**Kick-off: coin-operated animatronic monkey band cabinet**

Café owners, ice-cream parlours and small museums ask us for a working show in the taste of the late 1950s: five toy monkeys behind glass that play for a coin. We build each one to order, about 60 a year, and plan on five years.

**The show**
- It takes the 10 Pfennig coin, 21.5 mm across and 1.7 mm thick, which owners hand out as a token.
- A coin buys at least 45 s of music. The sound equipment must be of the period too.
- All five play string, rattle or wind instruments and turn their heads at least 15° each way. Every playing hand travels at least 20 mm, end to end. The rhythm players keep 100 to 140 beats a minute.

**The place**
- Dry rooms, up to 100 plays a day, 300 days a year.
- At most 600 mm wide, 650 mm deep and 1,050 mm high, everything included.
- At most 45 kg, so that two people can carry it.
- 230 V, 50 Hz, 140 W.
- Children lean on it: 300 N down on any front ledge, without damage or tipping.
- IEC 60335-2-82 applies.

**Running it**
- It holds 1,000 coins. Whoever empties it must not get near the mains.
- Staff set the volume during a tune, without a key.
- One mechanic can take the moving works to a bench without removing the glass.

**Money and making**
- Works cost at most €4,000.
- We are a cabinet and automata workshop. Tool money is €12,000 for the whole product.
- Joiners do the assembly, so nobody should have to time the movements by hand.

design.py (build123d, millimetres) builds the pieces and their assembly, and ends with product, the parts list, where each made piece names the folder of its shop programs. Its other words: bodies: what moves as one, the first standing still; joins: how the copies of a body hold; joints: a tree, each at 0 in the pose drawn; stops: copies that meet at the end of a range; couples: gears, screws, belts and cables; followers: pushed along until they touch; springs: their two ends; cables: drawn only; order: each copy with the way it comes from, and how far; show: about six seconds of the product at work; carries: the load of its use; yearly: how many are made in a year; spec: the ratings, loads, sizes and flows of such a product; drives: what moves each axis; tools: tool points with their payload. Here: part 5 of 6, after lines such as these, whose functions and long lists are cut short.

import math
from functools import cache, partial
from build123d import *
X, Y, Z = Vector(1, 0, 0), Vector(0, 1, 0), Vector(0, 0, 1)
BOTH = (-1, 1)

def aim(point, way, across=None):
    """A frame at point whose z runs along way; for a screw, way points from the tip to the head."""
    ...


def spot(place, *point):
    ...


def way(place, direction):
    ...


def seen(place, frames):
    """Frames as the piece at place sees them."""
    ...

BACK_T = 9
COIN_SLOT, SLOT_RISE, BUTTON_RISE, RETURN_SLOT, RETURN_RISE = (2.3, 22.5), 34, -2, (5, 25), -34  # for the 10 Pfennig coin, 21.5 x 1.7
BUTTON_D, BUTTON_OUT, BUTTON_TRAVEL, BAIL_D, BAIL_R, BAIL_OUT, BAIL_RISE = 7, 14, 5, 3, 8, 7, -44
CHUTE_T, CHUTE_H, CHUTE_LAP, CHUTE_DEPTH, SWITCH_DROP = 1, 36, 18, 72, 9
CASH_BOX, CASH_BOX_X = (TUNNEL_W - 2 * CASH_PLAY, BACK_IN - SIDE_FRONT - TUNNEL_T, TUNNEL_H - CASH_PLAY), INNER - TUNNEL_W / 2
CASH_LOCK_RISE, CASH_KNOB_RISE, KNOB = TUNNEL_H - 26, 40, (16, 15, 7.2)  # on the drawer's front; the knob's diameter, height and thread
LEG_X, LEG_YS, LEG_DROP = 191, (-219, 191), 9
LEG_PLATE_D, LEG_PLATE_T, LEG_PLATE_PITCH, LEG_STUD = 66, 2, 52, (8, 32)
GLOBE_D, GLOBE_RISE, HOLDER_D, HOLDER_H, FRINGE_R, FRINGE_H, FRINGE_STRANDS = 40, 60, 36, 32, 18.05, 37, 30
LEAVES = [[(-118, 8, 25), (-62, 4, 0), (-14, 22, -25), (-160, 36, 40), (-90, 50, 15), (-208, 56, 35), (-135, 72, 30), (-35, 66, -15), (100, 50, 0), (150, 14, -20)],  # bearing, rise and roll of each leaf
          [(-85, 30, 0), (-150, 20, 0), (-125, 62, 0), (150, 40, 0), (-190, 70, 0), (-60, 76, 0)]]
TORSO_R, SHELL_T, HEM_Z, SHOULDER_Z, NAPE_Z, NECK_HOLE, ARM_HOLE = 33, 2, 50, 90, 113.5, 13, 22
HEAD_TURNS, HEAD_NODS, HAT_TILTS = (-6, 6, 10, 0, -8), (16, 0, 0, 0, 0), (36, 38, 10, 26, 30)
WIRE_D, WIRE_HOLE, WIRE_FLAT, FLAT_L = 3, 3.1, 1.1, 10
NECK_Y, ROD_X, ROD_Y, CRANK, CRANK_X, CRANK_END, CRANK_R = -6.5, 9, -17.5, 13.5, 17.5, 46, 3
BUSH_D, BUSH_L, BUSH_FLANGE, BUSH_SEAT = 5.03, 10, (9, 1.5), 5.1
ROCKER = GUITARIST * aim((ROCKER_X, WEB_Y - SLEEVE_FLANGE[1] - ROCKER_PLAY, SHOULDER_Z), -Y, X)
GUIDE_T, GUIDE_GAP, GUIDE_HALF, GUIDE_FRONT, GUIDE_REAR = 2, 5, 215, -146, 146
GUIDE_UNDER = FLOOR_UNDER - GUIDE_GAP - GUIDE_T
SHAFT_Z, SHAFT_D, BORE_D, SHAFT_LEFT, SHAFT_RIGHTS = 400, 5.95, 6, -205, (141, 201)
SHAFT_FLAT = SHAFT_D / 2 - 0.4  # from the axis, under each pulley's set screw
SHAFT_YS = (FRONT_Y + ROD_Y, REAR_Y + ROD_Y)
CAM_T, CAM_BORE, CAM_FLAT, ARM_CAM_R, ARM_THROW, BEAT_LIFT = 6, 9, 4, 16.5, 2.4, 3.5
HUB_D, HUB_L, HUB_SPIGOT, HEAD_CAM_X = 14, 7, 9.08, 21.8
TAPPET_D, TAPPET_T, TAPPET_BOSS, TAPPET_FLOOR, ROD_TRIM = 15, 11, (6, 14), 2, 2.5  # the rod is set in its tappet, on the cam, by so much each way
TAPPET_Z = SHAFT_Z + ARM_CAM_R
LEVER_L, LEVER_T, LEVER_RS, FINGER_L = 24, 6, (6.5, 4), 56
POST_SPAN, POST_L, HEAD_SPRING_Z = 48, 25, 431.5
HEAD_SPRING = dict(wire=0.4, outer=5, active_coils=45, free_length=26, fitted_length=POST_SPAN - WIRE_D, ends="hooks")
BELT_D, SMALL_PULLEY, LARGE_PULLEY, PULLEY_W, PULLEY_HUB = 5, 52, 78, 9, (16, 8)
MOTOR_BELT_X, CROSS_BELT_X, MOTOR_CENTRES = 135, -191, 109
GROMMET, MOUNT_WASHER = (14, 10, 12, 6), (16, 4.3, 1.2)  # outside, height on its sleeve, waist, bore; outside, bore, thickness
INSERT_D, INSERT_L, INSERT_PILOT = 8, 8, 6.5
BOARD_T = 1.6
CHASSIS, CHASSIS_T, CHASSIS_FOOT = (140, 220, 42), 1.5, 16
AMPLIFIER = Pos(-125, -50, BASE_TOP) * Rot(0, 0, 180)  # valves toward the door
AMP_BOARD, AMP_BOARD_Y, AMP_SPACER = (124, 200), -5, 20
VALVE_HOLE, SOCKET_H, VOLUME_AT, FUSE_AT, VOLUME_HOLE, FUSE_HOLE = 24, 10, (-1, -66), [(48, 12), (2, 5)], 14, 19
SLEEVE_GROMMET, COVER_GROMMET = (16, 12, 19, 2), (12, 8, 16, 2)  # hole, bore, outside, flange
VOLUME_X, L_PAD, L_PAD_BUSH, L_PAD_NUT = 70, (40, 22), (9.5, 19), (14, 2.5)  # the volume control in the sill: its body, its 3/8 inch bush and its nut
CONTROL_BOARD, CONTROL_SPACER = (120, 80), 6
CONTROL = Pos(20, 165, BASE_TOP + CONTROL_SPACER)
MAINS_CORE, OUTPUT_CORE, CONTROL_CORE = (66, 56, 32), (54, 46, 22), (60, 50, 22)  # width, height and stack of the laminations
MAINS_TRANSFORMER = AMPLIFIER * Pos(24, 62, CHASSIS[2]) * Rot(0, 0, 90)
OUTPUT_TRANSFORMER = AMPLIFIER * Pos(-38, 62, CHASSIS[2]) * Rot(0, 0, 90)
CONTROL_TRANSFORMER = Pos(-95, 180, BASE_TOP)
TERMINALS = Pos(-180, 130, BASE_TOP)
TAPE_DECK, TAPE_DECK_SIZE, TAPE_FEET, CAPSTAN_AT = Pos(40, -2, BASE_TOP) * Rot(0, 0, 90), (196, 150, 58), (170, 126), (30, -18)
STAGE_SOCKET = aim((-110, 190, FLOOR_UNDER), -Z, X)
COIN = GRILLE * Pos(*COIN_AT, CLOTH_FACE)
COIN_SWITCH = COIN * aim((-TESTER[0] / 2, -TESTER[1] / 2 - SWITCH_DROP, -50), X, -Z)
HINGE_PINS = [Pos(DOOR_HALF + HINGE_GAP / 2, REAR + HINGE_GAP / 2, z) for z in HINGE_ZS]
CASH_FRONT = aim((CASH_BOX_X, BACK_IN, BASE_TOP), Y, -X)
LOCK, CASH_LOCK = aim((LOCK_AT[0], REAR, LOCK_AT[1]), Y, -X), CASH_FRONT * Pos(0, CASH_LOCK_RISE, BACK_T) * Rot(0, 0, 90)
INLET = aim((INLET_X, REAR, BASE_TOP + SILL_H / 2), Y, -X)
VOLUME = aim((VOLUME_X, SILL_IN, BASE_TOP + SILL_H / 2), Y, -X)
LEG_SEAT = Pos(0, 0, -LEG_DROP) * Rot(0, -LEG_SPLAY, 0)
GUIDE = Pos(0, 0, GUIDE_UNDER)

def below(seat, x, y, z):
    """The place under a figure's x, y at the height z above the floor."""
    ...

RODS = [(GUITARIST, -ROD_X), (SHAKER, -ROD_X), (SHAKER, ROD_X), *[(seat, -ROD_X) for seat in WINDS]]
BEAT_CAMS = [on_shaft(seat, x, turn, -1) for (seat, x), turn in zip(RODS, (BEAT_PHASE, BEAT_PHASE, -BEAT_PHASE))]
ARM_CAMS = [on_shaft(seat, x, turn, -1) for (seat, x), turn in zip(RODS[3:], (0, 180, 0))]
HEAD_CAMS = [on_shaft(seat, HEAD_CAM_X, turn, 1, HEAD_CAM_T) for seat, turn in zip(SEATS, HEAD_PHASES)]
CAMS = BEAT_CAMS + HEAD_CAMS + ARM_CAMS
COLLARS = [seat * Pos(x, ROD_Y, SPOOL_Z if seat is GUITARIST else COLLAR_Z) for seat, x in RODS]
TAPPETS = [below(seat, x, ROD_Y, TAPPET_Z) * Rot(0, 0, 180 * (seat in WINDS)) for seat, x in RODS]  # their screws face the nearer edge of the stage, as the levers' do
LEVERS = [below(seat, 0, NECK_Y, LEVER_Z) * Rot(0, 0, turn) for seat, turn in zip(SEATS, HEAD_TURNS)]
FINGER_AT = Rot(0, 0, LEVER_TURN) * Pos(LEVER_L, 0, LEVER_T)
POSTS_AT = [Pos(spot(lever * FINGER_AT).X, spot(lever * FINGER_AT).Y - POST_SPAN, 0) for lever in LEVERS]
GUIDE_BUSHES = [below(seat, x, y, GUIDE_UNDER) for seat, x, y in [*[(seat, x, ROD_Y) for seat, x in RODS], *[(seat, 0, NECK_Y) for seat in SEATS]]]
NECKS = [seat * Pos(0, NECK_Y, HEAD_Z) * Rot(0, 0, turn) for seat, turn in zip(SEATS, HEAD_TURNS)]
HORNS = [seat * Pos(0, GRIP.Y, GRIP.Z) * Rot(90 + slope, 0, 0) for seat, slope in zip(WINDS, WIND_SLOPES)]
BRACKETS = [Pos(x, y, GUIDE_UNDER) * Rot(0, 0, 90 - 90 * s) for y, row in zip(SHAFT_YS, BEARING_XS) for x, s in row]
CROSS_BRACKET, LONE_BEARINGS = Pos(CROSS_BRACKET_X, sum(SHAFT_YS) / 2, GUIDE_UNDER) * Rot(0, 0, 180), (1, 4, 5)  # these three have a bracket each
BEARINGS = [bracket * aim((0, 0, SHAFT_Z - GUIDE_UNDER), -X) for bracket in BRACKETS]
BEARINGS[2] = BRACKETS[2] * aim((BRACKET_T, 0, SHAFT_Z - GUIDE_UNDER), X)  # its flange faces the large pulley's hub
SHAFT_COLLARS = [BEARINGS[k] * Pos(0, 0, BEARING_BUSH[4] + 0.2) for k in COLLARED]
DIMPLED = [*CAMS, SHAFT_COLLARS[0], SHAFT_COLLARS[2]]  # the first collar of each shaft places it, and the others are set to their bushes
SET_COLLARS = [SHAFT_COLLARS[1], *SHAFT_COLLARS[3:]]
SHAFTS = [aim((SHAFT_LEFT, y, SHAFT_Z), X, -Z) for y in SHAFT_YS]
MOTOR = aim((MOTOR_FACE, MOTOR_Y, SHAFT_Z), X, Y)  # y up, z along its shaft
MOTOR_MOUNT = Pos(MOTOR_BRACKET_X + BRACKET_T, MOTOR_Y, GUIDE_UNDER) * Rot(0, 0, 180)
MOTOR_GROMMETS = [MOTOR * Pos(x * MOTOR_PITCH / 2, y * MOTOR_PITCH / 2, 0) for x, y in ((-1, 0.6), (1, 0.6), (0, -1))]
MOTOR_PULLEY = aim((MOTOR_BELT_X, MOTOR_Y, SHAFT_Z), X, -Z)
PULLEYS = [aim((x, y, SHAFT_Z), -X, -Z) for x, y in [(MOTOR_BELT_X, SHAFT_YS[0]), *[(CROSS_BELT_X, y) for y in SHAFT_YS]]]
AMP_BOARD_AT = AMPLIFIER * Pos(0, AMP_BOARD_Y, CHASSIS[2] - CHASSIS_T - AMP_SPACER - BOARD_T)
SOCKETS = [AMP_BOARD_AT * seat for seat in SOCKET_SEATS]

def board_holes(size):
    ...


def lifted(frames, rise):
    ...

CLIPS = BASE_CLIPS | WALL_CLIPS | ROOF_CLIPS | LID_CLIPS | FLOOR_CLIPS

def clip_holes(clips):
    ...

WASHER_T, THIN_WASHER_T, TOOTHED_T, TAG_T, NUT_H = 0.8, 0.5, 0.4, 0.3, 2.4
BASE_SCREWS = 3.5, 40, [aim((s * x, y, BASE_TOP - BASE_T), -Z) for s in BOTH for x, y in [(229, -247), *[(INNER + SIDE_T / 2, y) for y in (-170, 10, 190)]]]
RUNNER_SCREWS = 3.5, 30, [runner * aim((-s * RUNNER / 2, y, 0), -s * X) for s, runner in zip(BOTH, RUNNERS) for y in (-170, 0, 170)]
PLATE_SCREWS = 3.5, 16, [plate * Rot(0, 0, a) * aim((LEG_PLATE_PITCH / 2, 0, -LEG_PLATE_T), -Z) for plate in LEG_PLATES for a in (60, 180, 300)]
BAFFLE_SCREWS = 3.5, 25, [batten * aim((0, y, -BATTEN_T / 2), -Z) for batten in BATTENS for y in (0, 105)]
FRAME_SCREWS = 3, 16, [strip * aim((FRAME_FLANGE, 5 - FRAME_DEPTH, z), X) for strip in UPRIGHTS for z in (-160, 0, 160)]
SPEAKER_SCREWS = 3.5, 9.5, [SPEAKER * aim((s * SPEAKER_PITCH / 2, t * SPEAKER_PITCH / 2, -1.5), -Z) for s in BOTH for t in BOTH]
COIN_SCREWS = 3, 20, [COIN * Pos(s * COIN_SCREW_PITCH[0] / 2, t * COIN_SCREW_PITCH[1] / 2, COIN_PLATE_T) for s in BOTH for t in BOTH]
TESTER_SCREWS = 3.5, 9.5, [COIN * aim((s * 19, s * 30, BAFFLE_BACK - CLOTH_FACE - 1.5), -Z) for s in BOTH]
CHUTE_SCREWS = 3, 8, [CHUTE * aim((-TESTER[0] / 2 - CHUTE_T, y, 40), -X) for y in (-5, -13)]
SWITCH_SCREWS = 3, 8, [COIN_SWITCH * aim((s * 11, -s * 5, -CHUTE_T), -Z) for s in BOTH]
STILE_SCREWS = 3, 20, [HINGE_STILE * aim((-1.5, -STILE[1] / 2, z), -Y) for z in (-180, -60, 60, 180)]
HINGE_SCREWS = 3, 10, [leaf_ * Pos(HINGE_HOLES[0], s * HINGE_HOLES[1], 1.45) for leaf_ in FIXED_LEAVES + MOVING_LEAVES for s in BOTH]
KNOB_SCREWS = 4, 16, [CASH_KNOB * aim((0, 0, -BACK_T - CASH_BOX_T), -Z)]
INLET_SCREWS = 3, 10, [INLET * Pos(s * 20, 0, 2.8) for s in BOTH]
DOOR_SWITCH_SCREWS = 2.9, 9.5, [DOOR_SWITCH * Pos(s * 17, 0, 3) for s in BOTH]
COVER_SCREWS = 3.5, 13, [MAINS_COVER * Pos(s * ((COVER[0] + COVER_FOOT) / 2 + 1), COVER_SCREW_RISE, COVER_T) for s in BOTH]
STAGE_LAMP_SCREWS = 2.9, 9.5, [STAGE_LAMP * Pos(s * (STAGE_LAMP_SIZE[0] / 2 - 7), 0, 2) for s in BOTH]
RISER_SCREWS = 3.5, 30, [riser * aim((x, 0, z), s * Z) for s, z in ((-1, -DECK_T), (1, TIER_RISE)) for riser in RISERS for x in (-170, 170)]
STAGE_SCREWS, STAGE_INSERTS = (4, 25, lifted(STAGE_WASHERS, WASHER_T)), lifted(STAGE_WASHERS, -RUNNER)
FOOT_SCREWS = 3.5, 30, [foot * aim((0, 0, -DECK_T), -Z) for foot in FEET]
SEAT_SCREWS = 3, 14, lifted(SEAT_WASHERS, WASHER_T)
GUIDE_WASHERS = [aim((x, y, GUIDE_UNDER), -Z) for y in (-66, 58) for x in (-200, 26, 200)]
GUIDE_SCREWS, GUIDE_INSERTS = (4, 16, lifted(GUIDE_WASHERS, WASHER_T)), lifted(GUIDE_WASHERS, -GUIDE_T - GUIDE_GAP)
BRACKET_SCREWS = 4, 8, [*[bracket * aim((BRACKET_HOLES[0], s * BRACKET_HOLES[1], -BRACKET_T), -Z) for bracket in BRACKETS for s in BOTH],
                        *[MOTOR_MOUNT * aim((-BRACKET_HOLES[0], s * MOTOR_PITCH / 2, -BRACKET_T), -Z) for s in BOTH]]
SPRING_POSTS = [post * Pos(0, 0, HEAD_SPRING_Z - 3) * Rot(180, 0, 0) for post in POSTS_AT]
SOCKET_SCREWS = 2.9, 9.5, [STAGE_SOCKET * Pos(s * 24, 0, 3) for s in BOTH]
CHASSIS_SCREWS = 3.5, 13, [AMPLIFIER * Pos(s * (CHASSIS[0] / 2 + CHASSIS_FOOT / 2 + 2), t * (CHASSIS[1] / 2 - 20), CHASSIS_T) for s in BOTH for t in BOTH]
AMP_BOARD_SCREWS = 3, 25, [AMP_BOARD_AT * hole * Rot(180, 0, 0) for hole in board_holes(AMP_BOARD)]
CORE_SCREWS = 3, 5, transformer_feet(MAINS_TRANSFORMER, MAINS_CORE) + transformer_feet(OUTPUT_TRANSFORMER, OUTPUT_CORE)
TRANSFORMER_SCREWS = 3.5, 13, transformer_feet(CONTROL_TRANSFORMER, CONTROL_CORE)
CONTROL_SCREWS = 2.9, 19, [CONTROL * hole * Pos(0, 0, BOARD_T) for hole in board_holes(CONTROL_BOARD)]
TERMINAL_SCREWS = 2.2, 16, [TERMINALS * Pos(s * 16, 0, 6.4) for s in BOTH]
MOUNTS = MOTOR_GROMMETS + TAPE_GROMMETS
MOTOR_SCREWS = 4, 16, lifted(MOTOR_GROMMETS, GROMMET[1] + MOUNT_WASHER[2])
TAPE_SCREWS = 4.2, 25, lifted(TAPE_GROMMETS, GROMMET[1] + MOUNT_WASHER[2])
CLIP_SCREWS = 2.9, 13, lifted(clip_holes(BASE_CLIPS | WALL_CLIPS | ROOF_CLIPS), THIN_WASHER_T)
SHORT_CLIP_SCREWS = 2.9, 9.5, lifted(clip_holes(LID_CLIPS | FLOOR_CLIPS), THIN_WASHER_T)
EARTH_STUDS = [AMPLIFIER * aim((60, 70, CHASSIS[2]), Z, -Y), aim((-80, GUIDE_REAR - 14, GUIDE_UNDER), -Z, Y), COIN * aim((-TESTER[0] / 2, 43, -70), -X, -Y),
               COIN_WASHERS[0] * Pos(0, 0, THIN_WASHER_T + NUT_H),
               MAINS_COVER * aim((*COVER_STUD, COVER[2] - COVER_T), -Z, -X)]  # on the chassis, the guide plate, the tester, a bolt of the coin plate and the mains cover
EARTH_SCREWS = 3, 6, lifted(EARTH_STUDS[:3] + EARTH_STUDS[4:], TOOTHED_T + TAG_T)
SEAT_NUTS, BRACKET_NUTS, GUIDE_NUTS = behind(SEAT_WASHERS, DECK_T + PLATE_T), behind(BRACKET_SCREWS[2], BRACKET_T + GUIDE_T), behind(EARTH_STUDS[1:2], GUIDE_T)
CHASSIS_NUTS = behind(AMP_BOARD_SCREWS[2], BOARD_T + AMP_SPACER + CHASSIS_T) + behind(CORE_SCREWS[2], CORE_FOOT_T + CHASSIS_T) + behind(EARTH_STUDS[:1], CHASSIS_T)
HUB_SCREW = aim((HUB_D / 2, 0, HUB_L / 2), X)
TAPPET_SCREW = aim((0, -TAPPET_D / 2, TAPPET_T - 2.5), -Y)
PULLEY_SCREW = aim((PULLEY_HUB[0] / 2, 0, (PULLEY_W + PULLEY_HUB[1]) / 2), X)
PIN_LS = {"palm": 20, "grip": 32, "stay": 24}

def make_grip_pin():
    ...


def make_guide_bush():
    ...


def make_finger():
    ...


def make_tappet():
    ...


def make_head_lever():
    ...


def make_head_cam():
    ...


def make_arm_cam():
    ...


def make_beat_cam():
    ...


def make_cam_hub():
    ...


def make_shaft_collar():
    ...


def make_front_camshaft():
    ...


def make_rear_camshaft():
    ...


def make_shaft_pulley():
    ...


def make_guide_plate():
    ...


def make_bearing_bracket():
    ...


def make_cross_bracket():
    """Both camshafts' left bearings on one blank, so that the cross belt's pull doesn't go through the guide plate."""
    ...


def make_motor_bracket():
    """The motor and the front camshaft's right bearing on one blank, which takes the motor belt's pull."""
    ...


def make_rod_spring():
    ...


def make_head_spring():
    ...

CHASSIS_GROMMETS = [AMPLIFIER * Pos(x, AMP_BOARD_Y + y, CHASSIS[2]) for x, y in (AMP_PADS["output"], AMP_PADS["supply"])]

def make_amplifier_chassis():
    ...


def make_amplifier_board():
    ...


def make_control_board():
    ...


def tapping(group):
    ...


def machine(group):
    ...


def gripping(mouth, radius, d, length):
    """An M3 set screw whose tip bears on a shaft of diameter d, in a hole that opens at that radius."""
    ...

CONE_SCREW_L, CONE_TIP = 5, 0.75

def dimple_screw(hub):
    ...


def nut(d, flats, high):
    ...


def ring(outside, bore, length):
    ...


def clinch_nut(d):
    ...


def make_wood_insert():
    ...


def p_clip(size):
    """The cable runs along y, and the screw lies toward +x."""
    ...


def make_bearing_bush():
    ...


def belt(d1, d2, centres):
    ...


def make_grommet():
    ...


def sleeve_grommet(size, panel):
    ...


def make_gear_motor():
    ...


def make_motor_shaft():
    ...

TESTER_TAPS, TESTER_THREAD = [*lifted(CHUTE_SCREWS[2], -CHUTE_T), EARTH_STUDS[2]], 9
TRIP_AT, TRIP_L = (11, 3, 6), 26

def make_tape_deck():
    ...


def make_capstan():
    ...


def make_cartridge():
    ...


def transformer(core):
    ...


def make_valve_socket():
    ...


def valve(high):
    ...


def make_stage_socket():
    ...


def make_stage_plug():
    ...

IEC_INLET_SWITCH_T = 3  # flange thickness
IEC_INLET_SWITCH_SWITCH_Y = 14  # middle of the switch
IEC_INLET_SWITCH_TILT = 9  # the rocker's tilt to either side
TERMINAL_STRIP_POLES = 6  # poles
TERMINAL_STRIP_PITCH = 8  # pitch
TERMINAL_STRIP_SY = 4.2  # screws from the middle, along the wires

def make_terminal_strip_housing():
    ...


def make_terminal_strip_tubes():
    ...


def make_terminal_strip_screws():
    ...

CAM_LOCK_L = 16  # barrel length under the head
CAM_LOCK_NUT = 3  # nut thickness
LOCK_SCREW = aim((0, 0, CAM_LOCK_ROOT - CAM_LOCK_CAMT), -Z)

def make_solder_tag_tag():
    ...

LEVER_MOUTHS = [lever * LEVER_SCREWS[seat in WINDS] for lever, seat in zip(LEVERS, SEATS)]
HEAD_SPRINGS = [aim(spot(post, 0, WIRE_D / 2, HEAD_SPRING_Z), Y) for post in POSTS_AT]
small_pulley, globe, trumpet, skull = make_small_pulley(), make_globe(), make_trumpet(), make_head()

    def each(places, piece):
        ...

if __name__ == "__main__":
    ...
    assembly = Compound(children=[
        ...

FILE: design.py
        *each([horn_ * aim((-PIN_LS["grip"] / 2, 0, 0), X) for horn_ in HORNS], make_grip_pin()),  # Grip pin
        GUIDE * make_guide_plate(),  # Guide plate-1
        *each(GUIDE_BUSHES, make_guide_bush()),  # Guide bush
        *each(GUIDE_INSERTS, make_wood_insert()),  # Guide insert
        *each(GUIDE_INSERTS, ring(8, 4.3, GUIDE_GAP)),  # Guide spacer
        *each(GUIDE_WASHERS, ring(9, 4.3, WASHER_T)),  # Guide washer
        *machine(GUIDE_SCREWS),  # Guide screw
        *each(GUIDE_NUTS, clinch_nut(3)),  # Guide nut
        *each(TAPPETS, make_tappet()),  # Tappet
        *[gripping(tappet * TAPPET_SCREW, TAPPET_D / 2, WIRE_D, 6) for tappet in TAPPETS],  # Tappet screw
        *each(lifted(TAPPETS, TAPPET_T), make_rod_spring()),  # Rod spring
        *each(LEVERS, make_head_lever()),  # Head lever
        *[gripping(mouth, LEVER_RS[0], 2 * WIRE_FLAT, 5) for mouth in LEVER_MOUTHS],  # Lever screw
        *each([lever * FINGER_AT * Pos(0, 0, -FINGER_L) for lever in LEVERS], make_finger()),  # Finger
        *machine((3, POST_L, SPRING_POSTS)),  # Spring post
        *each([post * Pos(0, 0, GUIDE_UNDER + z) for z in (-NUT_H, GUIDE_T) for post in POSTS_AT], nut(3, 5.5, NUT_H)),  # Post nut
        *each(HEAD_SPRINGS, make_head_spring()),  # Head spring
        *each([BRACKETS[k] for k in LONE_BEARINGS], make_bearing_bracket()),  # Bearing bracket
        CROSS_BRACKET * make_cross_bracket(),  # Cross bracket-1
        *each(BEARINGS, make_bearing_bush()),  # Bearing bush
        *machine(BRACKET_SCREWS),  # Bracket screw
        *each(BRACKET_NUTS, clinch_nut(4)),  # Bracket nut
        SHAFTS[0] * make_front_camshaft(),  # Front camshaft-1
        SHAFTS[1] * make_rear_camshaft(),  # Rear camshaft-1
        *each(BEAT_CAMS, make_beat_cam()),  # Beat cam
        *each(HEAD_CAMS, make_head_cam()),  # Head cam
        *each(ARM_CAMS, make_arm_cam()),  # Arm cam
        *each(CAMS, make_cam_hub()),  # Cam hub
        *each(SHAFT_COLLARS, make_shaft_collar()),  # Shaft collar
        *[dimple_screw(hub) for hub in DIMPLED],  # Hub screw
        *[gripping(place * HUB_SCREW, HUB_D / 2, SHAFT_D, 4) for place in SET_COLLARS],  # Collar screw
        PULLEYS[0] * make_shaft_pulley(),  # Shaft pulley-1
        *each(PULLEYS[1:], small_pulley),  # Cross pulley
        MOTOR_PULLEY * small_pulley,  # Motor pulley-1
        *[gripping(place * PULLEY_SCREW, PULLEY_HUB[0] / 2, 2 * SHAFT_FLAT, 5) for place in [*PULLEYS, MOTOR_PULLEY]],  # Pulley screw
        aim(PULLEYS[0].position, X, Y) * belt(LARGE_PULLEY, SMALL_PULLEY, MOTOR_CENTRES),  # Motor belt-1
        aim(PULLEYS[1].position, X, Y) * belt(SMALL_PULLEY, SMALL_PULLEY, SHAFT_YS[1] - SHAFT_YS[0]),  # Cross belt-1
        MOTOR_MOUNT * make_motor_bracket(),  # Motor bracket-1
        MOTOR * make_gear_motor(),  # Gear motor-1
        MOTOR * aim((0, 0, -16), Z, -Y) * make_motor_shaft(),  # Motor shaft-1
        *each(MOUNTS, make_grommet()),  # Mount grommet
        *each(MOUNTS, ring(GROMMET[3], MOUNT_WASHER[1], GROMMET[1])),  # Mount sleeve
        *each(lifted(MOUNTS, GROMMET[1]), ring(*MOUNT_WASHER)),  # Mount washer
        *machine(MOTOR_SCREWS),  # Motor screw
        STAGE_SOCKET * make_stage_socket(),  # Stage socket-1
        STAGE_SOCKET * Pos(0, 0, 14) * make_stage_plug(),  # Stage plug-1
        *tapping(SOCKET_SCREWS),  # Socket screw
        AMPLIFIER * make_amplifier_chassis(),  # Amplifier chassis-1
        *tapping(CHASSIS_SCREWS),  # Chassis screw
        *each(CHASSIS_GROMMETS, sleeve_grommet(SLEEVE_GROMMET, CHASSIS_T)),  # Chassis grommet

        *each(CHASSIS_NUTS, clinch_nut(3)),  # Chassis nut
        AMP_BOARD_AT * make_amplifier_board(),  # Amplifier board-1
        *each([AMP_BOARD_AT * hole * Pos(0, 0, BOARD_T) for hole in board_holes(AMP_BOARD)], ring(6, 3.2, AMP_SPACER)),  # Amplifier spacer
        *machine(AMP_BOARD_SCREWS),  # Amplifier board screw
        *each(SOCKETS, make_valve_socket()),  # Valve socket
        SOCKETS[0] * Pos(0, 0, SOCKET_H) * valve(44),  # Input valve-1
        SOCKETS[1] * Pos(0, 0, SOCKET_H) * valve(44),  # Driver valve-1
        *each([socket * Pos(0, 0, SOCKET_H) for socket in SOCKETS[2:4]], valve(66)),  # Output valve
        SOCKETS[4] * Pos(0, 0, SOCKET_H) * valve(66),  # Rectifier valve-1
        MAINS_TRANSFORMER * transformer(MAINS_CORE),  # Mains transformer-1
        OUTPUT_TRANSFORMER * transformer(OUTPUT_CORE),  # Output transformer-1
        *machine(CORE_SCREWS),  # Transformer screw
        *each(EARTH_STUDS, ring(6, 3.2, TOOTHED_T)),  # Earth washer
        *each(lifted(EARTH_STUDS, TOOTHED_T), make_solder_tag_tag()),  # Earth tag
        *machine(EARTH_SCREWS),  # Earth screw
        EARTH_STUDS[3] * Pos(0, 0, TOOTHED_T + TAG_T) * nut(3, 5.5, 1.5),  # Earth nut-1
        CONTROL_TRANSFORMER * transformer(CONTROL_CORE),  # Control transformer-1
        *tapping(TRANSFORMER_SCREWS),  # Control transformer screw
        CONTROL * make_control_board(),  # Control board-1
        *each([CONTROL * hole * Pos(0, 0, -CONTROL_SPACER) for hole in board_holes(CONTROL_BOARD)], ring(6, 3.2, CONTROL_SPACER)),  # Control spacer
        *tapping(CONTROL_SCREWS),  # Control board screw
        TERMINALS * make_terminal_strip_housing(),  # Terminal housing-1
        TERMINALS * make_terminal_strip_tubes(),  # Terminal tubes-1
        TERMINALS * make_terminal_strip_screws(),  # Terminal clamps-1
        *tapping(TERMINAL_SCREWS),  # Terminal strip screw
        TAPE_DECK * make_tape_deck(),  # Tape deck-1
        TAPE_DECK * Pos(*CAPSTAN_AT, TAPE_DECK_SIZE[2] - 30.2) * make_capstan(),  # Capstan-1
        TAPE_DECK * Pos(-22, 0, TAPE_DECK_SIZE[2]) * make_cartridge(),  # Tape cartridge-1
        *tapping(TAPE_SCREWS),  # Deck screw
        *[frame * p_clip(size) for size, frame in CLIPS.values() if size == 3],  # Small clip
        *[frame * p_clip(size) for size, frame in CLIPS.values() if size == 5],  # Large clip
        *each(clip_holes(CLIPS), ring(7, 3.2, THIN_WASHER_T)),  # Clip washer
        *tapping(CLIP_SCREWS),  # Clip screw
        *tapping(SHORT_CLIP_SCREWS),  # Short clip screw
    ])


def made(material, finish, *names, **more):
    return {name: {"folder": name.lower().replace(" ", "_"), "material": material, "finish": finish, **more} for name in names}


def bought(what, *names, **more):
    return {name: {"bought": what, **more} for name in names}


def screws(standard, **groups):
    return {name.replace("_", " "): {"bought": f"{standard}{d}x{length}"} for name, (d, length, _) in groups.items()}


def thread(male, d, pitch, frame, start, end):
    return {"male": male, "d": d, "pitch": pitch, "from": list(spot(frame, 0, 0, start)), "to": list(spot(frame, 0, 0, end))}


VENEER, RED, HONEY, CORE, FLESH = "#4f1a10 paint", "#f23c0a paint", "#c8852a paint", "#86705f paint", "#e3a377 paint"
ARM_KINDS = ("Fret", "Strum", "Left shaker", "Right shaker", "Left wind", "Right wind")
GOLD = "brass"
TESTER_NAME, LOCK_NAME = "mechanical coin tester for 10 Pfennig, with reject button", "cam lock for wooden doors, barrel 19, with a 35 cam"
MOTOR_NAME, DECK_NAME = "shaded-pole gear motor 230 V 50 W with thermal cut-out, 30:1 gearbox, 90 rpm, 0.8 N m", "endless-tape player with capstan motor 230 V 15 W, 19.05 cm/s, with foil contact"
INLET_NAME, STRIP_NAME = "IEC appliance inlet with switch and fuse, C14, 10 A, screwed", "terminal strip, 6 poles, 2.5 mm2, 450 V, 24 A"
HINGE_NAME, SPEAKER_NAME = "butt hinge 50 x 50 x 1.2, steel, riveted pin, 2 screws a leaf, 6 kg a pair", "loudspeaker 160 mm, 4 ohm, 15 W"
TRIP_NAME, STRIP_LAMP_NAME = "coin microswitch with trip wire, 0.3 mN m, 1 A", "strip lamp 12 V 5 W with its holder, 300 long"
L_PAD_NAME = "loudspeaker volume control (L-pad) 4 ohm 15 W, 3/8 inch bush 19 long, with nut and push-on knob"
MOUNT_NAME = "rubber mounting grommet 14 x 11 with steel sleeve 6 x 10, for M4"
POLE_XS = [(k - 2.5) * TERMINAL_STRIP_PITCH for k in range(TERMINAL_STRIP_POLES)]
CLAMPS = [Pos(x, s * TERMINAL_STRIP_SY, 0) for x in POLE_XS for s in BOTH]

PIECES = {
    **made("plywood", VENEER, "Left side", "Right side", "Roof"),
    **made("plywood", RED, "Base", "Shelf"),
    **made("plywood", "#2a1d14 paint", "Baffle"),
    **made("plywood", "plywood", "Back panel", "Door", "Box front", "Box guide", "Box stop", "Box lid", "Stage floor", "Tier deck", "Riser"),
    **made("beech", HONEY, "Stage guide", "Top rail", "Left post", "Right post"),
    **made("beech", "beech", "Left runner", "Right runner", "Baffle batten", "Door stop", "Stage foot"),
    **made("beech", "#1a1412 paint", "Leg", "Corner strip", "Hinge stile"),
    **made("PVC", "black plastic", "Side trim", "Shelf trim", "Base trim"),
    **made("brass C260", GOLD, "Side bead", "Shelf bead", "Base bead", "Upright bead", "Cross bead", "Rocker"),
    **made("brass C360", GOLD, "Ferrule", "Rod collar", "Strum spool", "Rocker hub", "Cam hub", "Guide bush", "Tappet"),
    **made("brass C360", GOLD, "Stop collar", folder="rod_collar"),
    **made("free-cutting steel 11SMnPb30", "steel", "Rocker sleeve"),
    **made("brass C360", GOLD, "Shoulder bush", folder="pivot_bush"),
    **made("aluminium 6063-T6", "#d9b85c anodised aluminium", "Window upright", "Window cross strip"),
    **made("rubber EPDM", "#d8d2c0 rubber", "Upright gasket", "Cross gasket"),
    **made("card", "#8e91a6 paint", "Backdrop"),
    **made("card", "brown card", "Window packer"),
    **made("fabric", "#b98f52 fabric", "Upright gimp", "Cross gimp"),
    **made("acrylic", "white plastic", "Name sign", "Wait sign", "Price sign"),
    **made("steel DC01", "nickel", "Coin plate"),
    **made("steel C45", "nickel", "Coin bail"),
    **made("steel DC01", "zinc steel", "Coin chute", "Cash box", "Guitarist plate", "Body plate", "Guide plate", "Bearing bracket", "Cross bracket", "Motor bracket",
           "Amplifier chassis", "Mains cover"),
    **made("felt", "#35601f felt", "Floor grass", "Riser grass", "Tier grass"),
    **made("felt", "#b8923a felt", "Lamp fringe"),
    **made("beech", "#5b4526 paint", "Palm trunk"),
    **made("PA12", "#5d7016 paint", "Palm crown", "Small palm crown"),
    **made("fabric", "#7f9018 fabric", "Palm leaf", "Small palm leaf"),
    **made("mild steel S235", "#b4b63c paint", "Leaf rib", "Small leaf rib"),
    **made("stainless steel 304", "stainless steel", "Left crank", "Right crank", "Shoulder stub", "Front neck rod", "Rear neck rod", "Finger", "Palm pin", "Grip pin", "Guitar stay"),
    **made("stainless steel 304", "stainless steel", "Front push rod", "Rear push rod"),
    **made("ABS", CORE, "Chest shell", "Back shell"),
    **made("PA12", CORE, "Left shank", "Right shank", *[f"{kind} arm" for kind in ARM_KINDS]),
    **made("fabric", "#86705f fabric", "Lap plush", *[f"{kind} {panel}" for kind in ARM_KINDS for panel in ("shoulder", "sleeve")]),
    **made("fabric", "#9a8878 fabric", "Head plush"),
    **made("PA12", "#9a8878 paint", "Head", "Raised head"),
    **made("PA12", FLESH, "Left foot", "Right foot", "Left hand", "Right hand", "Face mask"),
    **made("fabric", "#e6dccc fabric", "Beard"),
    **made("felt", "#e85a12 felt", "Orange vest", folder="vest"), **made("felt", "#d4a91e felt", "Yellow vest", folder="vest"),
    **made("felt", "#e85a12 felt", "Orange collar", folder="vest_collar"), **made("felt", "#d4a91e felt", "Yellow collar", folder="vest_collar"),
    **made("felt", "#e2b519 felt", "Yellow hat", folder="hat"), **made("felt", "#bd2414 felt", "Red hat", folder="hat"),
    **made("fabric", "#cf2c14 fabric", "Red hat braid", folder="hat_braid"), **made("fabric", "#ecc23a fabric", "Yellow hat braid", folder="hat_braid"),
    **made("fabric", "white fabric", "Collar braid", "Front braid"),
    **made("plywood", "#e6d6a0 paint", "Guitar body"),
    **made("plywood", "#4a2414 paint", "Guitar neck"),
    **made("beech", "#ecc810 paint", "Maraca"),
    **made("PA12", "#b99a4a paint", "Trumpet"),
    **made("PA12", "black paint", "Clarinet"),
    **made("spring steel", "spring steel", "Rod spring", "Head spring"),
    **made("aluminium 6061-T6", "aluminium", "Head lever", "Shaft pulley", "Shaft collar"),
    **made("aluminium 6061-T6", "aluminium", "Motor pulley", "Cross pulley", folder="small_pulley"),
    **made("steel C45", "steel", "Front camshaft", "Rear camshaft"),
    **made("acetal (POM)", "white plastic", "Beat cam", "Head cam", "Arm cam"),
    **made("FR4", "green", "Amplifier board", "Control board"),
    **screws("WOOD ", Base_screw=BASE_SCREWS, Runner_screw=RUNNER_SCREWS, Leg_plate_screw=PLATE_SCREWS, Frame_screw=FRAME_SCREWS, Baffle_screw=BAFFLE_SCREWS,
             Stile_screw=STILE_SCREWS, Hinge_screw=HINGE_SCREWS, Inlet_screw=INLET_SCREWS, Riser_screw=RISER_SCREWS, Foot_screw=FOOT_SCREWS),
    **screws("TAPPING ", Speaker_screw=SPEAKER_SCREWS, Tester_screw=TESTER_SCREWS, Door_switch_screw=DOOR_SWITCH_SCREWS, Stage_lamp_screw=STAGE_LAMP_SCREWS,
             Socket_screw=SOCKET_SCREWS, Chassis_screw=CHASSIS_SCREWS, Control_transformer_screw=TRANSFORMER_SCREWS, Control_board_screw=CONTROL_SCREWS,
             Terminal_strip_screw=TERMINAL_SCREWS, Deck_screw=TAPE_SCREWS, Clip_screw=CLIP_SCREWS, Short_clip_screw=SHORT_CLIP_SCREWS, Cover_screw=COVER_SCREWS),
    **screws("ISO7045 M", Chute_screw=CHUTE_SCREWS, Coin_switch_screw=SWITCH_SCREWS, Seat_screw=SEAT_SCREWS, Bracket_screw=BRACKET_SCREWS, Amplifier_board_screw=AMP_BOARD_SCREWS,
             Transformer_screw=CORE_SCREWS, Coin_plate_screw=COIN_SCREWS, Guide_screw=GUIDE_SCREWS, Motor_screw=MOTOR_SCREWS, Earth_screw=EARTH_SCREWS,
             Stage_screw=STAGE_SCREWS, Knob_screw=KNOB_SCREWS),
    **bought("TAPPING 2.9x13", "Shell screw"),
    **bought("ISO7045 M3x16", "Rocker screw"),
    **bought(f"ISO7045 M3x{POST_L}", "Spring post"),
    **bought("ISO4026 M3x5", "Rod collar screw", "Lever screw", "Pulley screw"),
    **bought("ISO4026 M3x4", "Collar screw"),
    **bought("ISO4026 M3x6", "Tappet screw"),
    **bought(f"cone-point set screw ISO 4027 M3 x {CONE_SCREW_L}", "Hub screw", material="alloy steel 42CrMo4", finish="blackened steel", grams=0.18, threads=[thread(True, 3, 0.5, Pos(), 0, 1.2 - CONE_SCREW_L)]),
    **bought("ISO4032 M3", "Post nut", "Coin plate nut"),
    **bought("ISO4035 M3", "Earth nut"),
    **bought("CLINCH M3", "Seat nut", "Rocker nut", "Guide nut", "Chassis nut", "Cover nut"),
    **bought("CLINCH M4", "Bracket nut"),
    **bought("ISO4035 M10x1", "Lamp nut"),
    **bought("ISO7089 M3", "Coin plate washer", "Clip washer"),
    **bought("ISO7089 M4", "Guide washer", "Stage washer"),
    **bought("large or penny washer ISO7093 M3, 9 x 0.8, zinc steel", "Seat washer", material="mild steel", finish="zinc steel", grams=0.35),
    **bought("large or penny washer M4, 16 x 1.2, zinc steel", "Mount washer", material="mild steel", finish="zinc steel", grams=1.76),
    **bought("steel screw-in insert for wood, M4 x 8, slotted, outer thread 8 x 2.5", "Guide insert", "Stage insert", material="mild steel S235", finish="zinc steel", grams=1.5,
             threads=[thread(False, 4, 0.7, Pos(), -INSERT_L, -2), thread(True, INSERT_D, -2.5, Pos(), 0, -INSERT_L)]),
    **bought("ISO2338 3x30", "Rocker pin"),
    **bought("wood dowel 6 x 30, beech, plain", "Dowel", material="beech", finish="beech", grams=0.59),
    **bought("brass nail 1.2 x 10, round head 2.4", "Sign nail", material="brass", finish="brass", grams=0.1),
    **bought("domed upholstery nail 19 x 16, old brass", "Trim cap", material="mild steel", finish="#5a3018 paint", grams=1.8),
    **bought("domed upholstery nail 7 x 12, old brass", "Gimp nail", material="mild steel", finish="brass", grams=0.3),
    **bought("woven speaker cloth, straw basket weave, sold by the metre", "Grille cloth", material="fabric", finish="#d2b262 fabric", grams=45),
    **bought("ball knob 16, M4, black", "Box knob", material="bakelite", finish="black plastic", grams=2.9, threads=[thread(False, 4, 0.7, Pos(), 0, KNOB[2])]),
    **bought("angled leg plate 10 degrees, M8", "Leg plate", material="zinc steel", finish="zinc steel", grams=70, threads=[thread(False, 8, 1.25, LEG_SEAT, 0, LEG_DROP - 0.6)]),
    **bought("furniture leg hanger bolt M8 x 40", "Leg stud", material="zinc steel", finish="zinc steel", grams=11,
             threads=[thread(True, 8, 1.25, Pos(), 0, LEG_STUD[0]), thread(True, 8, -3.6, Pos(), 0, -LEG_STUD[1])]),
    **bought("toughened glass pane 457 x 431.5 x 4, edges ground", "Pane", material="glass", finish="clear", grams=1970),
    **bought("mirror glass 3 mm, cut to size", "Side mirror", material="glass", finish="chrome", grams=1180),
    **bought("glass toy eye 5 mm, brown", "Eye", material="glass", finish="#1c0e06 plastic", grams=0.16),
    **bought(SPEAKER_NAME, "Speaker basket", material="zinc steel", finish="zinc steel", grams=640),
    **bought(SPEAKER_NAME, "Speaker cone", material="paper", finish="black paper", grams=12),
    **bought(TESTER_NAME, "Coin tester", material="zinc die-cast", finish="zinc steel", grams=260, threads=[thread(False, 3, 0.5, f, 0, -TESTER_THREAD) for f in seen(COIN, TESTER_TAPS)]),
    **bought(TESTER_NAME, "Reject button", material="brass", finish="chrome", grams=9),
    **bought(TRIP_NAME, "Coin switch", material="pbt", finish="black plastic", grams=7, threads=[thread(False, 3, 0.5, f, -CHUTE_T, -11.3) for f in seen(COIN_SWITCH, SWITCH_SCREWS[2])]),
    **bought(TRIP_NAME, "Trip wire", material="stainless steel 304", finish="stainless steel", grams=0.2),
    **bought(HINGE_NAME, "Fixed leaf", material="zinc steel", finish="zinc steel", grams=16),
    **bought(HINGE_NAME, "Moving leaf", material="zinc steel", finish="zinc steel", grams=12.3),
    **bought(LOCK_NAME, "Lock barrel", material="zinc die-cast", finish="chrome", grams=17.6, threads=[thread(True, 19, 1, Pos(), 0, -CAM_LOCK_L)]),
    **bought(LOCK_NAME, "Lock plug", material="zinc die-cast", finish="zinc steel", grams=15, threads=[thread(False, 4, 0.7, LOCK_SCREW, -0.2, -6.5)]),
    **bought(LOCK_NAME, "Lock cam", material="zinc steel", finish="zinc steel", grams=9),
    **bought("ISO7045 M4x6", "Lock screw"),
    **bought(LOCK_NAME, "Lock nut", material="zinc steel", finish="zinc steel", grams=3.2, threads=[thread(False, 19, 1, Pos(), -BACK_T, -BACK_T - CAM_LOCK_NUT)]),
    **bought(INLET_NAME, "Mains inlet", material="pa6", finish="black plastic", grams=28),
    **bought(INLET_NAME, "Mains rocker", material="pc", finish="red plastic", grams=1.5),
    **bought("two-pole plunger door switch 250 V 3 A, 3 mm contact gap", "Door switch", material="pbt", finish="black plastic", grams=18),
    **bought(L_PAD_NAME, "Volume control", material="steel", finish="zinc steel", grams=70, threads=[thread(True, L_PAD_BUSH[0], 0.794, Pos(), 0, L_PAD_BUSH[1])]),
    **bought(L_PAD_NAME, "Volume spindle", material="brass", finish="brass", grams=7),
    **bought(L_PAD_NAME, "Volume nut", material="brass", finish="nickel", grams=2, threads=[thread(False, L_PAD_BUSH[0], 0.794, Pos(), 0, L_PAD_NUT[1])]),
    **bought(L_PAD_NAME, "Volume knob", material="bakelite", finish="black plastic", grams=9),
    **bought(STRIP_LAMP_NAME, "Stage lamp base", material="pbt", finish="white plastic", grams=40),
    **bought(STRIP_LAMP_NAME, "Stage lamp tube", material="glass", finish="opal white", grams=25),
    **bought("lamp holder E14 with M10x1 stem, 250 V 2 A", "Lamp holder", material="bakelite", finish="#5b4526 plastic", grams=30,
             threads=[thread(True, 10, 1, Pos(), 0, -16), thread(False, 14, 2.82, Pos(0, 0, HOLDER_H), 0, -20)]),
    **bought("flasher bulb G40 E14, 12 V 3 W, pale yellow", "Yellow globe", material="glass", finish="#dcd660 plastic", grams=12, threads=[thread(True, 14, 2.82, Pos(0, 0, HOLDER_H), 0, -20)]),
    **bought("flasher bulb G40 E14, 12 V 3 W, orange", "Orange globe", material="glass", finish="#f2700e plastic", grams=12, threads=[thread(True, 14, 2.82, Pos(0, 0, HOLDER_H), 0, -20)]),
    **bought("aluminium round spacer M4 x 5, plain, outside 8", "Guide spacer", material="aluminium", finish="aluminium", grams=0.5),
    **bought("round spacer M3 x 20, bore 3.2, outside 6, brass", "Amplifier spacer", material="brass", finish="brass", grams=3.4),
    **bought("round spacer M3 x 6, bore 3.2, outside 6, nylon", "Control spacer", material="pa6", finish="white plastic", grams=0.15),
    **bought("flanged sintered bush 6 x 10 x 6, flange 14 x 2", "Bearing bush", material="sintered bronze SINT-A50, oil-soaked", finish="bronze, brass-coloured", grams=2.99),
    **bought("welded round belt, cord 5, 85 Shore A, 400 long", "Motor belt", material="polyurethane rubber", finish="green", grams=9.42),
    **bought("welded round belt, cord 5, 85 Shore A, 550 long", "Cross belt", material="polyurethane rubber", finish="green", grams=13),
    **bought(MOTOR_NAME, "Gear motor", material="steel", finish="zinc steel", grams=1250, threads=[thread(False, 4, 0.7, f, 0, -8) for f in seen(MOTOR, MOTOR_GROMMETS)]),
    **bought(MOTOR_NAME, "Motor shaft", material="steel", finish="steel", grams=14),
    **bought(MOUNT_NAME, "Mount grommet", material="rubber", finish="black rubber", grams=1.4),
    **bought(MOUNT_NAME, "Mount sleeve", material="zinc steel", finish="zinc steel", grams=1.1),
    **bought("rubber grommet for a 16 mm hole, 16 x 12, 1.5 mm panel", "Chassis grommet", material="rubber", finish="black rubber", grams=1.38, flexible=True),
    **bought("rubber grommet for a 12 mm hole, 12 x 8, 1 mm panel", "Cover grommet", material="rubber", finish="black rubber", grams=0.8, flexible=True),
    **bought("nylon P-clip 3 mm, 10 wide, M4, black", "Small clip", material="pa6", finish="black plastic", grams=0.5, flexible=True),
    **bought("nylon P-clip 5 mm, 10 wide, M4, black", "Large clip", material="pa6", finish="black plastic", grams=0.6, flexible=True),
    **bought("panel socket with shrouded pins, 6 poles, 250 V 5 A, keyed", "Stage socket", material="pa6", finish="black plastic", grams=12),
    **bought("cable plug with female contacts, 6 poles, 250 V 5 A, keyed", "Stage plug", material="pa6", finish="black plastic", grams=14),
    **bought("noval valve socket B9A for boards, ceramic, tails on a 19 mm circle", "Valve socket", material="ceramic", finish="white plastic", grams=6),
    **bought("valve ECC83", "Input valve", "Driver valve", material="glass", finish="clear", grams=11),
    **bought("valve EL84", "Output valve", material="glass", finish="clear", grams=17),
    **bought("valve EZ81", "Rectifier valve", material="glass", finish="clear", grams=17),
    **bought("mains transformer 230 V to 2 x 250 V 90 mA and 6.3 V 3.5 A, with thermal fuse", "Mains transformer", material="steel", finish="blackened steel", grams=1100),
    **bought("push-pull output transformer 8 kohm to 4 ohm, 12 W", "Output transformer", material="steel", finish="blackened steel", grams=520),
    **bought("safety transformer 230 V to 12 V, 20 VA, with thermal fuse", "Control transformer", material="steel", finish="blackened steel", grams=620),
    **bought("toothed lock washer DIN 6797 A 3.2", "Earth washer", material="spring steel", finish="zinc steel", grams=0.05),
    **bought("solder tag M3, straight", "Earth tag", material="brass, tinned", finish="tinned", grams=0.105),
    **bought(STRIP_NAME, "Terminal housing", material="pa6", finish="white plastic", grams=5.3),
    **bought(STRIP_NAME, "Terminal tubes", material="brass", finish="brass", grams=5.8, threads=[thread(False, 2.5, 0.45, f, 4.8, 5.419) for f in CLAMPS]),
    **bought(STRIP_NAME, "Terminal clamps", material="zinc steel", finish="zinc steel", grams=2.3, threads=[thread(True, 2.5, 0.45, f, 4.8, 9.75) for f in CLAMPS]),
    **bought(DECK_NAME, "Tape deck", material="steel", finish="grey paint", grams=1700),
    **bought(DECK_NAME, "Capstan", material="zinc die-cast", finish="steel", grams=450),
    **bought("endless-tape cartridge, 6.3 mm tape", "Tape cartridge", material="ps", finish="#6b4a2e plastic", grams=140),
}


def some_of(name, *numbers):
    return [f"{name}-{k}" for k in numbers]


def run_of(name, first, last):
    return some_of(name, *range(first, last + 1))


def xyz(vector):
    return [round(v, 4) for v in vector]


# ---------------------------------------------------------------- what moves
PLAYERS = ["guitarist", "shaker", "left trumpeter", "clarinettist", "right trumpeter"]
ARMS = ["guitar arm", "right maraca arm", "left maraca arm", *[f"{player}'s arms" for player in PLAYERS[2:]]]
LIFTS = ["guitar rod", "right maraca rod", "left maraca rod", *[f"{player}'s rod" for player in PLAYERS[2:]]]
HEADS = [f"{player}'s head" for player in PLAYERS]
PUSH_RODS = run_of("Front push rod", 1, 3) + run_of("Rear push rod", 1, 3)
ROD_COLLARS = ["Strum spool-1", *run_of("Rod collar", 1, 5)]
COLLAR_SCREWS = ["Hub screw-12", "Collar screw-1", "Hub screw-13", "Collar screw-2", "Collar screw-3"]
NECK_WIRES = run_of("Front neck rod", 1, 2) + run_of("Rear neck rod", 1, 3)
PLATES = ["Guitarist plate-1", *run_of("Body plate", 1, 4)]
SKULLS = ["Raised head-1", *run_of("Head", 1, 4)]
CAM_NAMES = run_of("Beat cam", 1, 3) + run_of("Head cam", 1, 5) + run_of("Arm cam", 1, 3)
PIPES = ["Trumpet-1", "Clarinet-1", "Trumpet-2"]
LEFT_ARMS = ["Fret arm-1", "Left shaker arm-1", *run_of("Left wind arm", 1, 3)]
RIGHT_ARMS = ["Strum arm-1", "Right shaker arm-1", *run_of("Right wind arm", 1, 3)]
SHOULDER_PLUSH, ARM_PLUSH = [[arm.replace("arm", panel) for arm in LEFT_ARMS + RIGHT_ARMS] for panel in ("shoulder", "sleeve")]
LEFT_PIVOTS = ["Shoulder stub-1", "Left crank-1", *run_of("Shoulder stub", 2, 4)]
RIGHT_PIVOTS = ["Rocker-1", *run_of("Right crank", 1, 4)]


def furred(*arms):
    """Each arm's core with its two panels of plush."""
    return [arm.replace("arm", panel) for arm in arms for panel in ("arm", "shoulder", "sleeve")]


def costume(usual, odd):
    return [*run_of(usual, 1, 2), f"{odd}-1", *run_of(usual, 3, 4)]


SOMBREROS, HAT_BRAIDS = costume("Yellow hat", "Red hat"), costume("Red hat braid", "Yellow hat braid")
VESTS, VEST_COLLARS = costume("Orange vest", "Yellow vest"), costume("Orange collar", "Yellow collar")

BODIES = {
    "cabinet": [],
    "motor": ["Motor shaft-1", "Motor pulley-1", "Pulley screw-4"],
    "front shaft": ["Front camshaft-1", *CAM_NAMES[:5], *run_of("Cam hub", 1, 5), *run_of("Shaft collar", 1, 2), *run_of("Hub screw", 1, 5), *COLLAR_SCREWS[:2],
                    "Shaft pulley-1", "Cross pulley-1", *run_of("Pulley screw", 1, 2)],
    "rear shaft": ["Rear camshaft-1", *CAM_NAMES[5:], *run_of("Cam hub", 6, 11), *run_of("Shaft collar", 3, 5), *run_of("Hub screw", 6, 11), *COLLAR_SCREWS[2:],
                   "Cross pulley-2", "Pulley screw-3"],
    **{lift: [rod, f"Tappet-{k}", f"Tappet screw-{k}", ROD_COLLARS[k - 1], f"Stop collar-{k}", *some_of("Rod collar screw", k, k + 6)] for k, (lift, rod) in enumerate(zip(LIFTS, PUSH_RODS), 1)},
    ARMS[0]: ["Rocker-1", "Rocker hub-1", "Rocker pin-1", *furred(RIGHT_ARMS[0]), "Right hand-1"],
    ARMS[1]: [RIGHT_PIVOTS[1], *furred(RIGHT_ARMS[1]), "Right hand-2", "Palm pin-2", "Maraca-1"],
    ARMS[2]: [LEFT_PIVOTS[1], *furred(LEFT_ARMS[1]), "Left hand-2", "Palm pin-3", "Maraca-2"],
    **{ARMS[k + 1]: [RIGHT_PIVOTS[k], LEFT_PIVOTS[k], *furred(RIGHT_ARMS[k], LEFT_ARMS[k]), f"Right hand-{k + 1}", f"Left hand-{k + 1}", f"Grip pin-{k - 1}", PIPES[k - 2]] for k in (2, 3, 4)},
    **{HEADS[k]: [NECK_WIRES[k], SKULLS[k], SOMBREROS[k], HAT_BRAIDS[k], *run_of("Eye", 2 * k + 1, 2 * k + 2),
                  *[f"{name}-{k + 1}" for name in ("Head plush", "Face mask", "Beard", "Head lever", "Lever screw", "Finger")]] for k in range(5)},
    "capstan": ["Capstan-1"],
    "reject button": ["Reject button-1"],
    "coin trip": ["Trip wire-1"],
    "mains switch": ["Mains rocker-1"],
    "volume": ["Volume spindle-1", "Volume knob-1"],
    "door": ["Door-1", "Hinge stile-1", *run_of("Stile screw", 1, 4), "Corner strip-1", "Backdrop-1", *run_of("Moving leaf", 1, 3), *run_of("Hinge screw", 7, 12), "Lock barrel-1", "Lock nut-1"],
    "lock": ["Lock plug-1", "Lock cam-1", "Lock screw-1"],
    "cash drawer": ["Cash box-1", "Box front-1", "Box knob-1", "Knob screw-1", "Lock barrel-2", "Lock nut-2"],
    "cash lock": ["Lock plug-2", "Lock cam-2", "Lock screw-2"],
}


def joint(name, kind, at, axis, span=None, on="cabinet", **more):
    return {"name": name, "type": kind, "on": on, "moves": name, "at": xyz(at), "axis": xyz(axis), **({"range": list(span)} if span else {}), **more}


THROWS = [BEAT_LIFT] * 3 + [ARM_THROW] * 3
SWINGS = [math.ceil(math.degrees(math.asin(throw / CRANK)) + 0.5) for throw in THROWS]
HEAD_SWING = 21
JOINTS = [
    joint("motor", "hinge", MOTOR.position, X),
    *[joint(name, "hinge", (0, y, SHAFT_Z), X) for name, y in zip(("front shaft", "rear shaft"), SHAFT_YS)],
    *[joint(lift, "slide", collar.position, Z, (-throw, throw)) for lift, collar, throw in zip(LIFTS, COLLARS, THROWS)],
    joint(ARMS[0], "hinge", ROCKER.position, Y, (-SWINGS[0], SWINGS[0])),
    *[joint(arm, "hinge", spot(seat, 0, 0, SHOULDER_Z), X, (-swing, swing)) for arm, (seat, _), swing in zip(ARMS[1:], RODS[1:], SWINGS[1:])],
    *[joint(name, "hinge", neck.position, Z, (-HEAD_SWING - turn, HEAD_SWING - turn)) for name, neck, turn in zip(HEADS, NECKS, HEAD_TURNS)],
    joint("capstan", "hinge", spot(TAPE_DECK, *CAPSTAN_AT, TAPE_DECK_SIZE[2]), Z),
    # Button and trip wire return by their units' own springs, the mains rocker has its snap, the volume control its wiper and the lock its wafers
    joint("reject button", "slide", spot(COIN, 0, BUTTON_RISE, 0), way(COIN, -Z), (0, BUTTON_TRAVEL), holds_by=["Coin tester-1", "Reject button-1"]),
    joint("coin trip", "hinge", spot(COIN_SWITCH, *TRIP_AT), way(COIN_SWITCH, -Z), (0, 50), holds_by=["Coin switch-1", "Trip wire-1"]),
    joint("mains switch", "hinge", spot(INLET, 0, IEC_INLET_SWITCH_SWITCH_Y, IEC_INLET_SWITCH_T - 1), way(INLET, Y), (0, 2 * IEC_INLET_SWITCH_TILT), holds_by=["Mains inlet-1", "Mains rocker-1"]),
    joint("volume", "hinge", VOLUME.position, -Y, (-150, 150), holds_by=["Volume control-1", "Volume spindle-1"]),
    joint("door", "hinge", HINGE_PINS[0].position, -Z, (0, 199), after={"lock": 90}),
    joint("lock", "hinge", LOCK.position, way(LOCK, Z), (0, 90), on="door", holds_by=["Lock barrel-1", "Lock plug-1"]),
    joint("cash drawer", "slide", CASH_FRONT.position, Y, (0, CASH_BOX[1] + BACK_T), after={"cash lock": 90}, comes_out=True),
    joint("cash lock", "hinge", CASH_LOCK.position, way(CASH_LOCK, -Z), (0, 90), on="cash drawer", holds_by=["Lock barrel-2", "Lock plug-2"]),
]
CRANK_PINS = ["Rocker pin-1", RIGHT_PIVOTS[1], LEFT_PIVOTS[1], *RIGHT_PIVOTS[2:]]
FOLLOWERS = [*[{"joint": lift, "between": [f"Tappet-{k}", cam], "toward": -1} for k, (lift, cam) in enumerate(zip(LIFTS, CAM_NAMES[:3] + CAM_NAMES[8:]), 1)],
             *[{"joint": arm, "between": [pin_, collar], "toward": -1 if arm == ARMS[0] else 1} for arm, pin_, collar in zip(ARMS, CRANK_PINS, ROD_COLLARS)],
             *[{"joint": name, "between": [f"Finger-{k}", f"Head cam-{k}"], "toward": -1} for k, name in enumerate(HEADS, 1)]]
SPRINGS = [*[{"copy": f"Rod spring-{k}", "from": [lift, xyz(below(seat, x, ROD_Y, TAPPET_Z + TAPPET_T).position)], "to": ["cabinet", xyz(below(seat, x, ROD_Y, GUIDE_UNDER - BUSH_FLANGE[1]).position)]}
             for k, (lift, (seat, x)) in enumerate(zip(LIFTS, RODS), 1)],
           *[{"copy": f"Head spring-{k}", "from": ["cabinet", xyz(place.position)], "to": [name, xyz(spot(place, 0, 0, HEAD_SPRING["fitted_length"]))]}
             for k, (name, place) in enumerate(zip(HEADS, HEAD_SPRINGS), 1)]]


# ---------------------------------------------------------------- what holds
def joins(how, firsts, seconds):
    firsts, seconds = ([side] if isinstance(side, str) else side for side in (firsts, seconds))
    count = max(len(firsts), len(seconds))
    return [[firsts[k * len(firsts) // count], seconds[k * len(seconds) // count], how] for k in range(count)]


def five(name):
    return run_of(name, 1, 5)


BOTH_SIDES, BOTH_POSTS, RAILS = ["Left side-1", "Right side-1"], ["Left post-1", "Right post-1"], ["Roof-1", "Roof-1", "Top rail-1", "Shelf-1"]
FRAME_STRIPS, GASKETS = run_of("Window upright", 1, 2) + run_of("Window cross strip", 1, 2), run_of("Upright gasket", 1, 2) + run_of("Cross gasket", 1, 2)
VALVES = ["Input valve-1", "Driver valve-1", "Output valve-1", "Output valve-2", "Rectifier valve-1"]
PALM_CROWNS = ["Palm crown-1", "Small palm crown-1"]
PALM_LEAVES = [run_of(name, 1, len(leaves)) for name, leaves in zip(("Palm leaf", "Small palm leaf"), LEAVES)]
LEAF_RIBS = [run_of(name, 1, len(leaves)) for name, leaves in zip(("Leaf rib", "Small leaf rib"), LEAVES)]
GIMPS = run_of("Upright gimp", 1, 2) + run_of("Cross gimp", 1, 2)

GLUED = [
    (run_of("Dowel", 1, 8), BOTH_SIDES), (run_of("Dowel", 1, 8), 2 * RAILS), (run_of("Dowel", 9, 10), "Shelf-1"), (run_of("Dowel", 9, 10), BOTH_POSTS), (BOTH_POSTS, BOTH_SIDES),
    (run_of("Dowel", 11, 14), BOTH_SIDES), (run_of("Dowel", 11, 14), "Back panel-1"), ([*BOTH_SIDES, "Back panel-1"], "Base-1"), (run_of("Stage guide", 1, 2), BOTH_SIDES),
    (run_of("Ferrule", 1, 4), run_of("Leg", 1, 4)), (run_of("Side trim", 1, 2), BOTH_SIDES), (run_of("Side bead", 1, 2), run_of("Side trim", 1, 2)),
    (["Shelf trim-1", "Shelf bead-1", "Base trim-1", "Base bead-1"], ["Shelf-1", "Shelf trim-1", "Base-1", "Base trim-1"]),
    (FRAME_STRIPS[:2], 2 * FRAME_STRIPS[2:]), (GASKETS, FRAME_STRIPS), (run_of("Side mirror", 1, 2), BOTH_SIDES),
    (run_of("Baffle batten", 1, 2), BOTH_POSTS), ("Grille cloth-1", "Baffle-1"), (run_of("Upright bead", 1, 2) + run_of("Cross bead", 1, 2) + GIMPS, "Grille cloth-1"),
    (["Box guide-1", "Box stop-1"], "Base-1"), (["Box guide-1", "Box stop-1", "Right side-1"], "Box lid-1"), ("Door stop-1", "Back panel-1"), (["Backdrop-1", "Corner strip-1", "Hinge stile-1"], "Door-1"),
    (["Floor grass-1", "Riser grass-1", "Tier grass-1"], ["Stage floor-1", "Riser-1", "Tier deck-1"]), (run_of("Lamp fringe", 1, 2), run_of("Lamp holder", 1, 2)),
    (run_of("Palm trunk", 1, 2), "Stage floor-1"), (PALM_CROWNS, run_of("Palm trunk", 1, 2)), *zip(PALM_LEAVES, PALM_CROWNS), *zip(LEAF_RIBS, PALM_LEAVES),
    (five("Left shank"), five("Chest shell")), (five("Right shank"), five("Chest shell")), (five("Left foot"), five("Left shank")), (five("Right foot"), five("Right shank")),
    (LEFT_ARMS, LEFT_PIVOTS), (RIGHT_ARMS, RIGHT_PIVOTS), (five("Left hand"), LEFT_ARMS), (five("Right hand"), RIGHT_ARMS), ("Shoulder stub-1", "Shoulder bush-1"),
    (SKULLS, NECK_WIRES), (five("Face mask"), SKULLS), (run_of("Eye", 1, 10), five("Face mask")), (SOMBREROS, five("Head plush")), (VESTS, five("Back shell")),
    (five("Head plush"), SKULLS), (five("Beard"), five("Face mask")), (five("Lap plush"), five("Back shell")), (SHOULDER_PLUSH, LEFT_ARMS + RIGHT_ARMS), (ARM_PLUSH, LEFT_ARMS + RIGHT_ARMS),
    (five("Finger"), five("Head lever")), (run_of("Guide bush", 1, 11), "Guide plate-1"),  # these two with retaining compound
    ("Guitar neck-1", "Guitar body-1"), ("Guitar stay-1", ["Guitar body-1", "Chest shell-1"]),
    (run_of("Palm pin", 1, 3), ["Left hand-1", "Right hand-2", "Left hand-2"]), (run_of("Palm pin", 1, 3), ["Guitar neck-1", "Maraca-1", "Maraca-2"]),
    (run_of("Grip pin", 1, 3), PIPES), (run_of("Grip pin", 1, 3), run_of("Left hand", 3, 5)), (run_of("Grip pin", 1, 3), run_of("Right hand", 3, 5)),
]
SEWN = [(HAT_BRAIDS, SOMBREROS), (VEST_COLLARS, VESTS), (five("Collar braid"), VEST_COLLARS), (five("Front braid"), VESTS), (SHOULDER_PLUSH, ARM_PLUSH)]
BUSH_SEATS = ["Cross bracket-1", "Bearing bracket-1", "Motor bracket-1", "Cross bracket-1", "Bearing bracket-2", "Bearing bracket-3"]
PRESSED = [(run_of("Bearing bush", 1, 6), BUSH_SEATS), (run_of("Cam hub", 1, 11), CAM_NAMES), ("Cover nut-1", "Mains cover-1"),
           (run_of("Seat nut", 1, 10), PLATES), ("Rocker nut-1", PLATES[0]), (["Guide nut-1", *run_of("Bracket nut", 1, 14)], "Guide plate-1"), (run_of("Chassis nut", 1, 11), "Amplifier chassis-1"),
           (VALVES, five("Valve socket")), ("Stage plug-1", "Stage socket-1")]  # valves and plug are held by their contact springs
SOLDERED = [("Shoulder bush-1", PLATES[0]), (run_of("Shoulder bush", 2, 9), PLATES[1:]), (["Rocker hub-1", "Rocker pin-1"], "Rocker-1"), (five("Valve socket"), "Amplifier board-1"),
            ("Coin bail-1", "Coin plate-1")]  # the bail is silver-brazed with a torch before plating
RESTING = [("Tape cartridge-1", "Tape deck-1")]
JOINS = [join for how, pairs in (("glue", GLUED), ("sew", SEWN), ("press", PRESSED), ("solder", SOLDERED), ("rests", RESTING)) for pair in pairs for join in joins(how, *pair)]


# ---------------------------------------------------------------- order of assembly
def put(names, *moves, **more):
    """A step; moves lead from the piece's place outward."""
    step = {"put": [names] if isinstance(names, str) else list(names), **more}
    if len(moves) == 1:
        return {**step, "from": xyz(moves[0].normalized()), "travel": round(moves[0].length, 1)}
    return {**step, "path": [xyz(move) for move in moves]} if moves else step


def singly(names, frames, travel, *then):
    """Pieces that each come down their own frame's z; those that come the same way share a step."""
    ways = {}
    for name, frame in zip(names, frames):
        ways.setdefault(tuple(xyz(way(frame, Z))), []).append(name)
    return [put(batch, Vector(out) * travel, *then) for out, batch in ways.items()]


def screwed(name, group, part=slice(None)):
    d, length, frames = group
    return singly(run_of(name, 1, len(frames))[part], frames[part], length + 2)


def screwed_to_base(name, group):
    return singly(run_of(name, 1, len(group[2])), group[2], 175, Y * 520)


def earthed(k, *last):
    """A toothed washer and a tag on an earth stud, and what holds them down."""
    return [put(name, way(EARTH_STUDS[k - 1], Z) * 70) for name in (f"Earth washer-{k}", f"Earth tag-{k}", *(last or [f"Earth screw-{k}"]))]


def clipped(clips, *then):
    """Clips go on with their wires in them, and then their washers and screws."""
    screw_names = run_of("Clip screw", 1, len(CLIP_SCREWS[2])) + run_of("Short clip screw", 1, len(SHORT_CLIP_SCREWS[2]))
    counts, sets = {3: 0, 5: 0}, []
    for k, (key, (size, _)) in enumerate(CLIPS.items()):
        counts[size] += 1
        if key in clips:
            sets.append((f"{'Small' if size == 3 else 'Large'} clip-{counts[size]}", f"Clip washer-{k + 1}", screw_names[k]))
    return [step for names in zip(*sets) for step in singly(names, clip_holes(clips), 110, *then)]


def locked(k):
    return [put([f"Lock barrel-{k}", f"Lock plug-{k}"], Y * 30), *[put(f"Lock {name}-{k}", Y * -20) for name in ("nut", "cam", "screw")]]


def opened(names, reach):
    """A hinge's other leaf, or the door, stands open while the hinge is screwed on."""
    return {name: xyz(reach) for name in names}


def mounts(first, last):
    return [*run_of("Mount grommet", first, last), *run_of("Mount sleeve", first, last)]


def group(name, *steps):
    return {"group": name, "steps": list(steps)}
